We supply research laboratories and small chip makers who build circuits, sensors and thin films. They need a semiconductor wafer that grows its own insulating oxide, sold bare and ready to process.

1. **Volume and cost.** 300,000 a year, at a factory cost of no more than 25 US dollars each.
2. **Customers' tools.** These take 200 mm notched wafers to SEMI M1: 200 ± 0.2 mm across and 0.725 ± 0.020 mm thick. The notch is 1.00 to 1.25 mm deep and opens at 89 to 95°. A 3 mm alignment pin must bear on both straight flanks.
3. **Cassettes.** Slots are 6.35 mm apart, with bottoms 201 to 203.5 mm apart across the cassette. A robot blade up to 2.5 mm thick passes between wafers. Sliding in and out must not chip the wafer or shave the plastic.
4. **Chucks.** The back is held by vacuum, at up to 0.6 bar difference. Chuck tops in plasma tools are 194 to 198 mm across, and the wafer should shield them.
5. **Working face.** Roughness 1 nm RMS or better, and flat to within 3 mm of the rim, also at the notch. Thickness variation at most 10 µm; bow and warp at most 30 µm.
6. **Handling.** Operators must see at a glance which side is up.
7. **Electrical.** P-type, 0.5 to 20 Ω·cm, and steady from wafer to wafer.
8. **Breaking up.** Users snap off test pieces and expect square corners, lined up with the notch.
9. **Environment.** Vacuum to 1e-9 mbar, furnaces to 1,100 °C, oxygen plasma, dilute hydrofluoric acid and peroxide baths at 70 °C. Nothing may outgas or contaminate.
10. **Means.** We are a semiconductor-materials plant with wet benches, furnaces, thin-film coaters, laser marking, polishing, diamond grinding and sawing, lapping and inspection. Suppliers offer crystals of many kinds, glass, ceramics, precision machining and moulded packaging.

**Design reasoning**

**1. What the tools fix, and what can break the disc**

SEMI M1 settles the diameter, the thickness and the range for the notch. What remains open is the crystal, the edge, the notch's radii, the two surfaces and the route to them.

The disc's mass is π/4 × 200² × 0.725 mm³ × 0.00233 g/mm³ = 53 g. Two loads matter:

- **Chuck.** 0.06 N/mm² × π/4 × 198² = about 1,850 N. This counts on a chuck that supports the back right across; the force then mainly flattens the wafer.
- **Lifting.** If the wafer rests on a line through its centre, each half weighs 0.26 N and acts 42 mm out. The mean bending stress is 0.26 × 42.4 / (200 × 0.725² / 6) = 0.6 MPa.

That stress is small. Silicon is brittle, though, and splits from a nick. The edge therefore deserves more care than the section.

**2. One crystal, ordered by direction and doping**

The material is silicon, which grows its own insulating oxide. It is a single crystal, pulled from a crucible. Float-zone crystal is purer, but its advantage lies at resistivities far above 20 Ω·cm, and it costs more. The cost aim decides for the crucible. Its dissolved oxygen also helps the crystal resist slip in a furnace.

Boron makes it p-type and spreads fairly evenly along the ingot. I order 1 to 10 Ω·cm, inside the range asked for.

The front is a (100) plane and the notch points along <110>. Silicon then cleaves in two directions at right angles, along and across the notch axis. A (111) front would cleave at 60° and give triangular pieces.

**3. An edge that survives losing its faces**

The rim has a 0.25 mm nose radius, with a 22° bevel running tangent from it to each face. The nose rises 0.25 × cos 22° = 0.232 mm from mid-thickness. The bevel covers the remaining 0.131 mm, and the whole profile is 0.48 mm wide.

- **A square edge** needs no grinding, but its corners chip and shave the cassette.
- **A full round** looks simpler. However, the edge is ground on a 0.875 mm slice, so the round needs a radius of about 0.44 mm. Once the faces come down to 0.3625 mm from the middle, the round meets them at arccos(0.3625/0.4375) = 34°. A bevel still meets them at 22°, until so much is taken off that the nose is reached.
- **A 0.15 mm nose** would be sharper and would widen the profile to 0.65 mm.

**4. A notch the pin can trust**

The notch opens at 90° and is 1.10 mm deep, which leaves 0.10 mm below and 0.15 mm above for scatter.

The root radius is 0.95 mm. The straight flank starts 0.95 mm from the theoretical apex, and a 3 mm pin touches 1.5 mm from it. The pin thus bears on straight flank and clears the root by (1.5 − 0.95) × (√2 − 1) = 0.23 mm. A root radius above 1.5 mm would let the pin bottom out. A much smaller one would concentrate stress and keep out the polishing pad.

The shoulders have a 0.6 mm radius. That leaves about 0.34 mm of straight flank beyond the pin's contact. The 0.6 mm also exceeds the 0.48 mm width of the edge profile, so the bevel turns the shoulder without its inner border closing to a point.

The same edge profile runs through the notch, so no sharp edge is left there.

**5. Two faces with different jobs**

Of the two faces, only the front is polished. The back is lapped and etched dull, which shows which side is up and saves a second polish. Leaving it as lapped would be cheaper still, but lapping leaves fine cracks that hold slurry and can grow. The etch removes them.

There is no coating, ink or glue to outgas.

**6. From ingot to 0.725 mm**

At 250 working days, the plant needs 1,200 slices a day. A diamond multi-wire saw cuts many at once; a single-blade saw cuts them one by one.

| After | Thickness | Removed |
|---|---|---|
| Sawing | 0.875 mm | – |
| Lapping | 0.775 mm | 0.050 mm a side |
| Etching | 0.745 mm | 0.015 mm a side |
| Polishing | 0.725 mm | 0.020 mm, front only |

Lapping works both faces at once with the wafer free. Grinding on a chuck would pull a warped slice flat, then let it spring back.

The front carries 0.020 mm more stock than the back. The edge wheel is therefore set 0.010 mm nearer the back than the slice's middle, and the nose ends up central.

The ingot is ground to 200.4 mm and rough-notched along its length, so one X-ray alignment serves every slice. This leaves 0.2 mm on the radius for edge grinding and etching.

Our grinder's smallest inside round is 3 mm across, and the notch root is 1.9 mm. A wheel that size cannot form the root in any number of passes. A grooved wheel less than 1.9 mm across at the bottom of its groove must be bought for the notch.

**7. Bought items**

The wafer contains no bought parts. The doped crystal is ordered to resistivity and orientation. A 25-slot polypropylene cassette serves as packaging.

**8. Making sequence**

1. Grind, orient and rough-notch the ingot.
2. Glue it to a saw beam, slice, release and wash.
3. Grind rim and notch before lapping, so that the rim does not chip between the plates.
4. Lap both faces.
5. Etch in alkali, then acid.
6. Clean, then anneal at about 650 °C and cool fast. This removes the oxygen's effect on resistivity. It must follow the etch and clean, or metals from saw and lap would diffuse in.
7. Polish rim and notch with the faces covered.
8. Wax the back to a carrier and polish the front.
9. Demount, clean, dry and inspect.

**9. Assembly and packing**

1. Nothing is joined. Hold the wafer by its back or rim only.
2. Load it into the cassette, then bag and box it in clean air. For use, lay it down from above, front up.

**10. Check against the brief**

1. **Volume and cost:** not costed, and output is not shown. Before release, each step's capacity must be worked out against 1,200 good wafers a day, and crystal, labour, tool wear and scrap added up against 25 US dollars. Crucible crystal, wire sawing and one polished face serve the aim; the small notch wheel works against it.
2. **Tool fit:** met by design, at 200 mm, 0.725 mm, and a 1.10 mm notch at 90° with the pin on both flanks. Scatter is to be tested.
3. **Cassette:** met for room. The largest wafer leaves 201 − 200.2 = 0.8 mm across. Between wafers there is 6.35 − 0.745 = 5.6 mm, so a 2.5 mm blade has 3.1 mm to spare in all. Chipping and shaving are to be tested.
4. **Chucks:** holding is to be tested. The flat back reaches 98.4 mm from the centre at the notch, or 98.1 mm at the tolerance limits, so the sealing land must reach inside that. Shielding is met on a 194 mm top, if the wafer is centred within 1.6 mm, but missed on a 198 mm one: the notch root lies at 98.9 mm and bares 0.1 mm, or up to 0.35 mm at the tolerance limits. On a 200 mm wafer, even the shallowest permitted notch would leave no overlap. The cure therefore lies in the chuck, and we ask the buyer: will customers with 198 mm tops pay to have them cut back under the notch to 97 mm from the centre, as far as a 194 mm top reaches, provided the sealing land there reaches further in, or can they accept the bared spot? The model below is the wafer alone and holds no such cure; its release for 198 mm tops waits for the answer.
5. **Working face:** the flat area is met, starting 0.48 mm from the rim and 1.10 + 0.48 = 1.58 mm at the notch. Roughness, polishing roll-off near the rim, thickness variation, bow and warp are to be tested.
6. **Side up:** met, by mirror front and dull back.
7. **Electrical:** type and range are met by the crystal order; steadiness is to be tested after the anneal.
8. **Square breaking:** the crystal directions ordered give square corners lined up with the notch; how cleanly pieces snap is to be tested.
9. **Environment:** 1,100 °C is well below silicon's melting point of 1,410 °C, but slip in the hot crystal is to be tested. Bare silicon withstands the plasma and the baths: oxygen plasma and peroxide grow a thin oxide, which dilute hydrofluoric acid strips. Nothing is coated onto the silicon; cleanliness and outgassing at 1e-9 mbar are to be tested.

One fault can hide. A wafer whose back missed its etch could finish at 0.740 mm and still pass the thickness gauge. Each wafer is therefore weighed around the etch and must lose about π/4 × 200² × 0.030 × 0.00233 = 2.2 g.

design.py (build123d, millimetres) builds the pieces and their assembly, and ends with product, the parts list, where each made piece names the folder of its shop programs. Its other words: bodies: what moves as one, the first standing still; order: each copy with the way it comes from, and how far; yearly: how many are made in a year; spec: the ratings, loads, sizes and flows of such a product.

FILE: design.py
from math import cos, radians, sin, tan

from build123d import *


DIAMETER = 200  # SEMI M1
THICKNESS = 0.725  # SEMI M1
BEVEL_ANGLE = 22  # to each face
NOSE_R = 0.25  # joins the two bevels
NOTCH_DEPTH = 1.1  # SEMI M1 allows 1.00 to 1.25; takes the 3 mm alignment pin
NOTCH_ANGLE = 90  # SEMI M1
ROOT_R = 0.95  # bottom of the notch, 0.9 to 1.0
SHOULDER_R = 0.6  # blends the notch into the rim
NOTCH_HEADING = 212

RADIUS = DIAMETER / 2
MID = THICKNESS / 2
NOSE_RISE = NOSE_R * cos(radians(BEVEL_ANGLE))
NOSE_WIDTH = NOSE_R * (1 - sin(radians(BEVEL_ANGLE)))
EDGE_WIDTH = NOSE_WIDTH + (MID - NOSE_RISE) / tan(radians(BEVEL_ANGLE))


def notched_disc(radius):
    """Outline of the wafer, or of its ingot. The notch points to +x, a <110> direction of the crystal."""
    apex = radius - NOTCH_DEPTH + ROOT_R - ROOT_R / sin(radians(NOTCH_ANGLE / 2))
    flank = 3 * NOTCH_DEPTH
    with BuildSketch() as disc:
        Circle(radius)
        with Locations((apex, 0)):
            Triangle(A=NOTCH_ANGLE, b=flank, c=flank, align=(Align.CENTER, Align.MAX), rotation=90, mode=Mode.SUBTRACT)
        fillet(disc.vertices().sort_by(Axis.X)[1:], SHOULDER_R)
        fillet(disc.vertices().sort_by(Axis.X)[0], ROOT_R)
    return disc.face()


def make_wafer():
    """The etched back lies on z = 0; the polished (100) front looks up."""
    outline = notched_disc(RADIUS)
    with BuildPart() as wafer:
        extrude(outline, THICKNESS)

        # One edge profile, two bevels and a round nose, runs round the rim and through the notch
        with BuildSketch(Plane.XZ.shift_origin((-RADIUS, 0, MID))):
            with BuildLine():
                Polyline((NOSE_WIDTH, NOSE_RISE), (EDGE_WIDTH, MID), (EDGE_WIDTH, THICKNESS), (-NOSE_R, THICKNESS), (-NOSE_R, 0))
                mirror(about=Plane.XZ)
                ThreePointArc((NOSE_WIDTH, NOSE_RISE), (0, 0), (NOSE_WIDTH, -NOSE_RISE))
            make_face()
        sweep(path=outline.outer_wire(), mode=Mode.SUBTRACT)
    return wafer.part


if __name__ == "__main__":
    wafer = make_wafer()
    assembly = Compound(children=[
        Location((0, 0, 0), (0, 0, NOTCH_HEADING)) * wafer,  # Wafer-1
    ])

product = {
    "name": f"Single-side polished silicon wafer, {DIAMETER} mm",
    "yearly": 300000,
    "pieces": {
        "Wafer": {
            "folder": "wafer",
            "material": "crystal silicon",  # crucible-pulled, boron-doped, (100), 1 to 10 ohm cm
            "finish": "#3b3b38 polished silicon",  # front, rim and notch only; the back is etched dull
        },
    },
    "bodies": {"wafer": ["Wafer-1"]},
    "order": [{"put": ["Wafer-1"]}],
    "spec": {
        "size": [DIAMETER, DIAMETER, THICKNESS],
        "grams": 53,
        "wafer": DIAMETER,
        "mates": [["Wafer-1", f"wafer {DIAMETER}"]],
        "vacuum": ["Wafer-1"],
        "mbar": 1e-9,
        "wetted": ["Wafer-1"],
        "meets": ["HF", "H2O2", "O2 plasma"],
        "range_c": [20, 1100],
    },
}
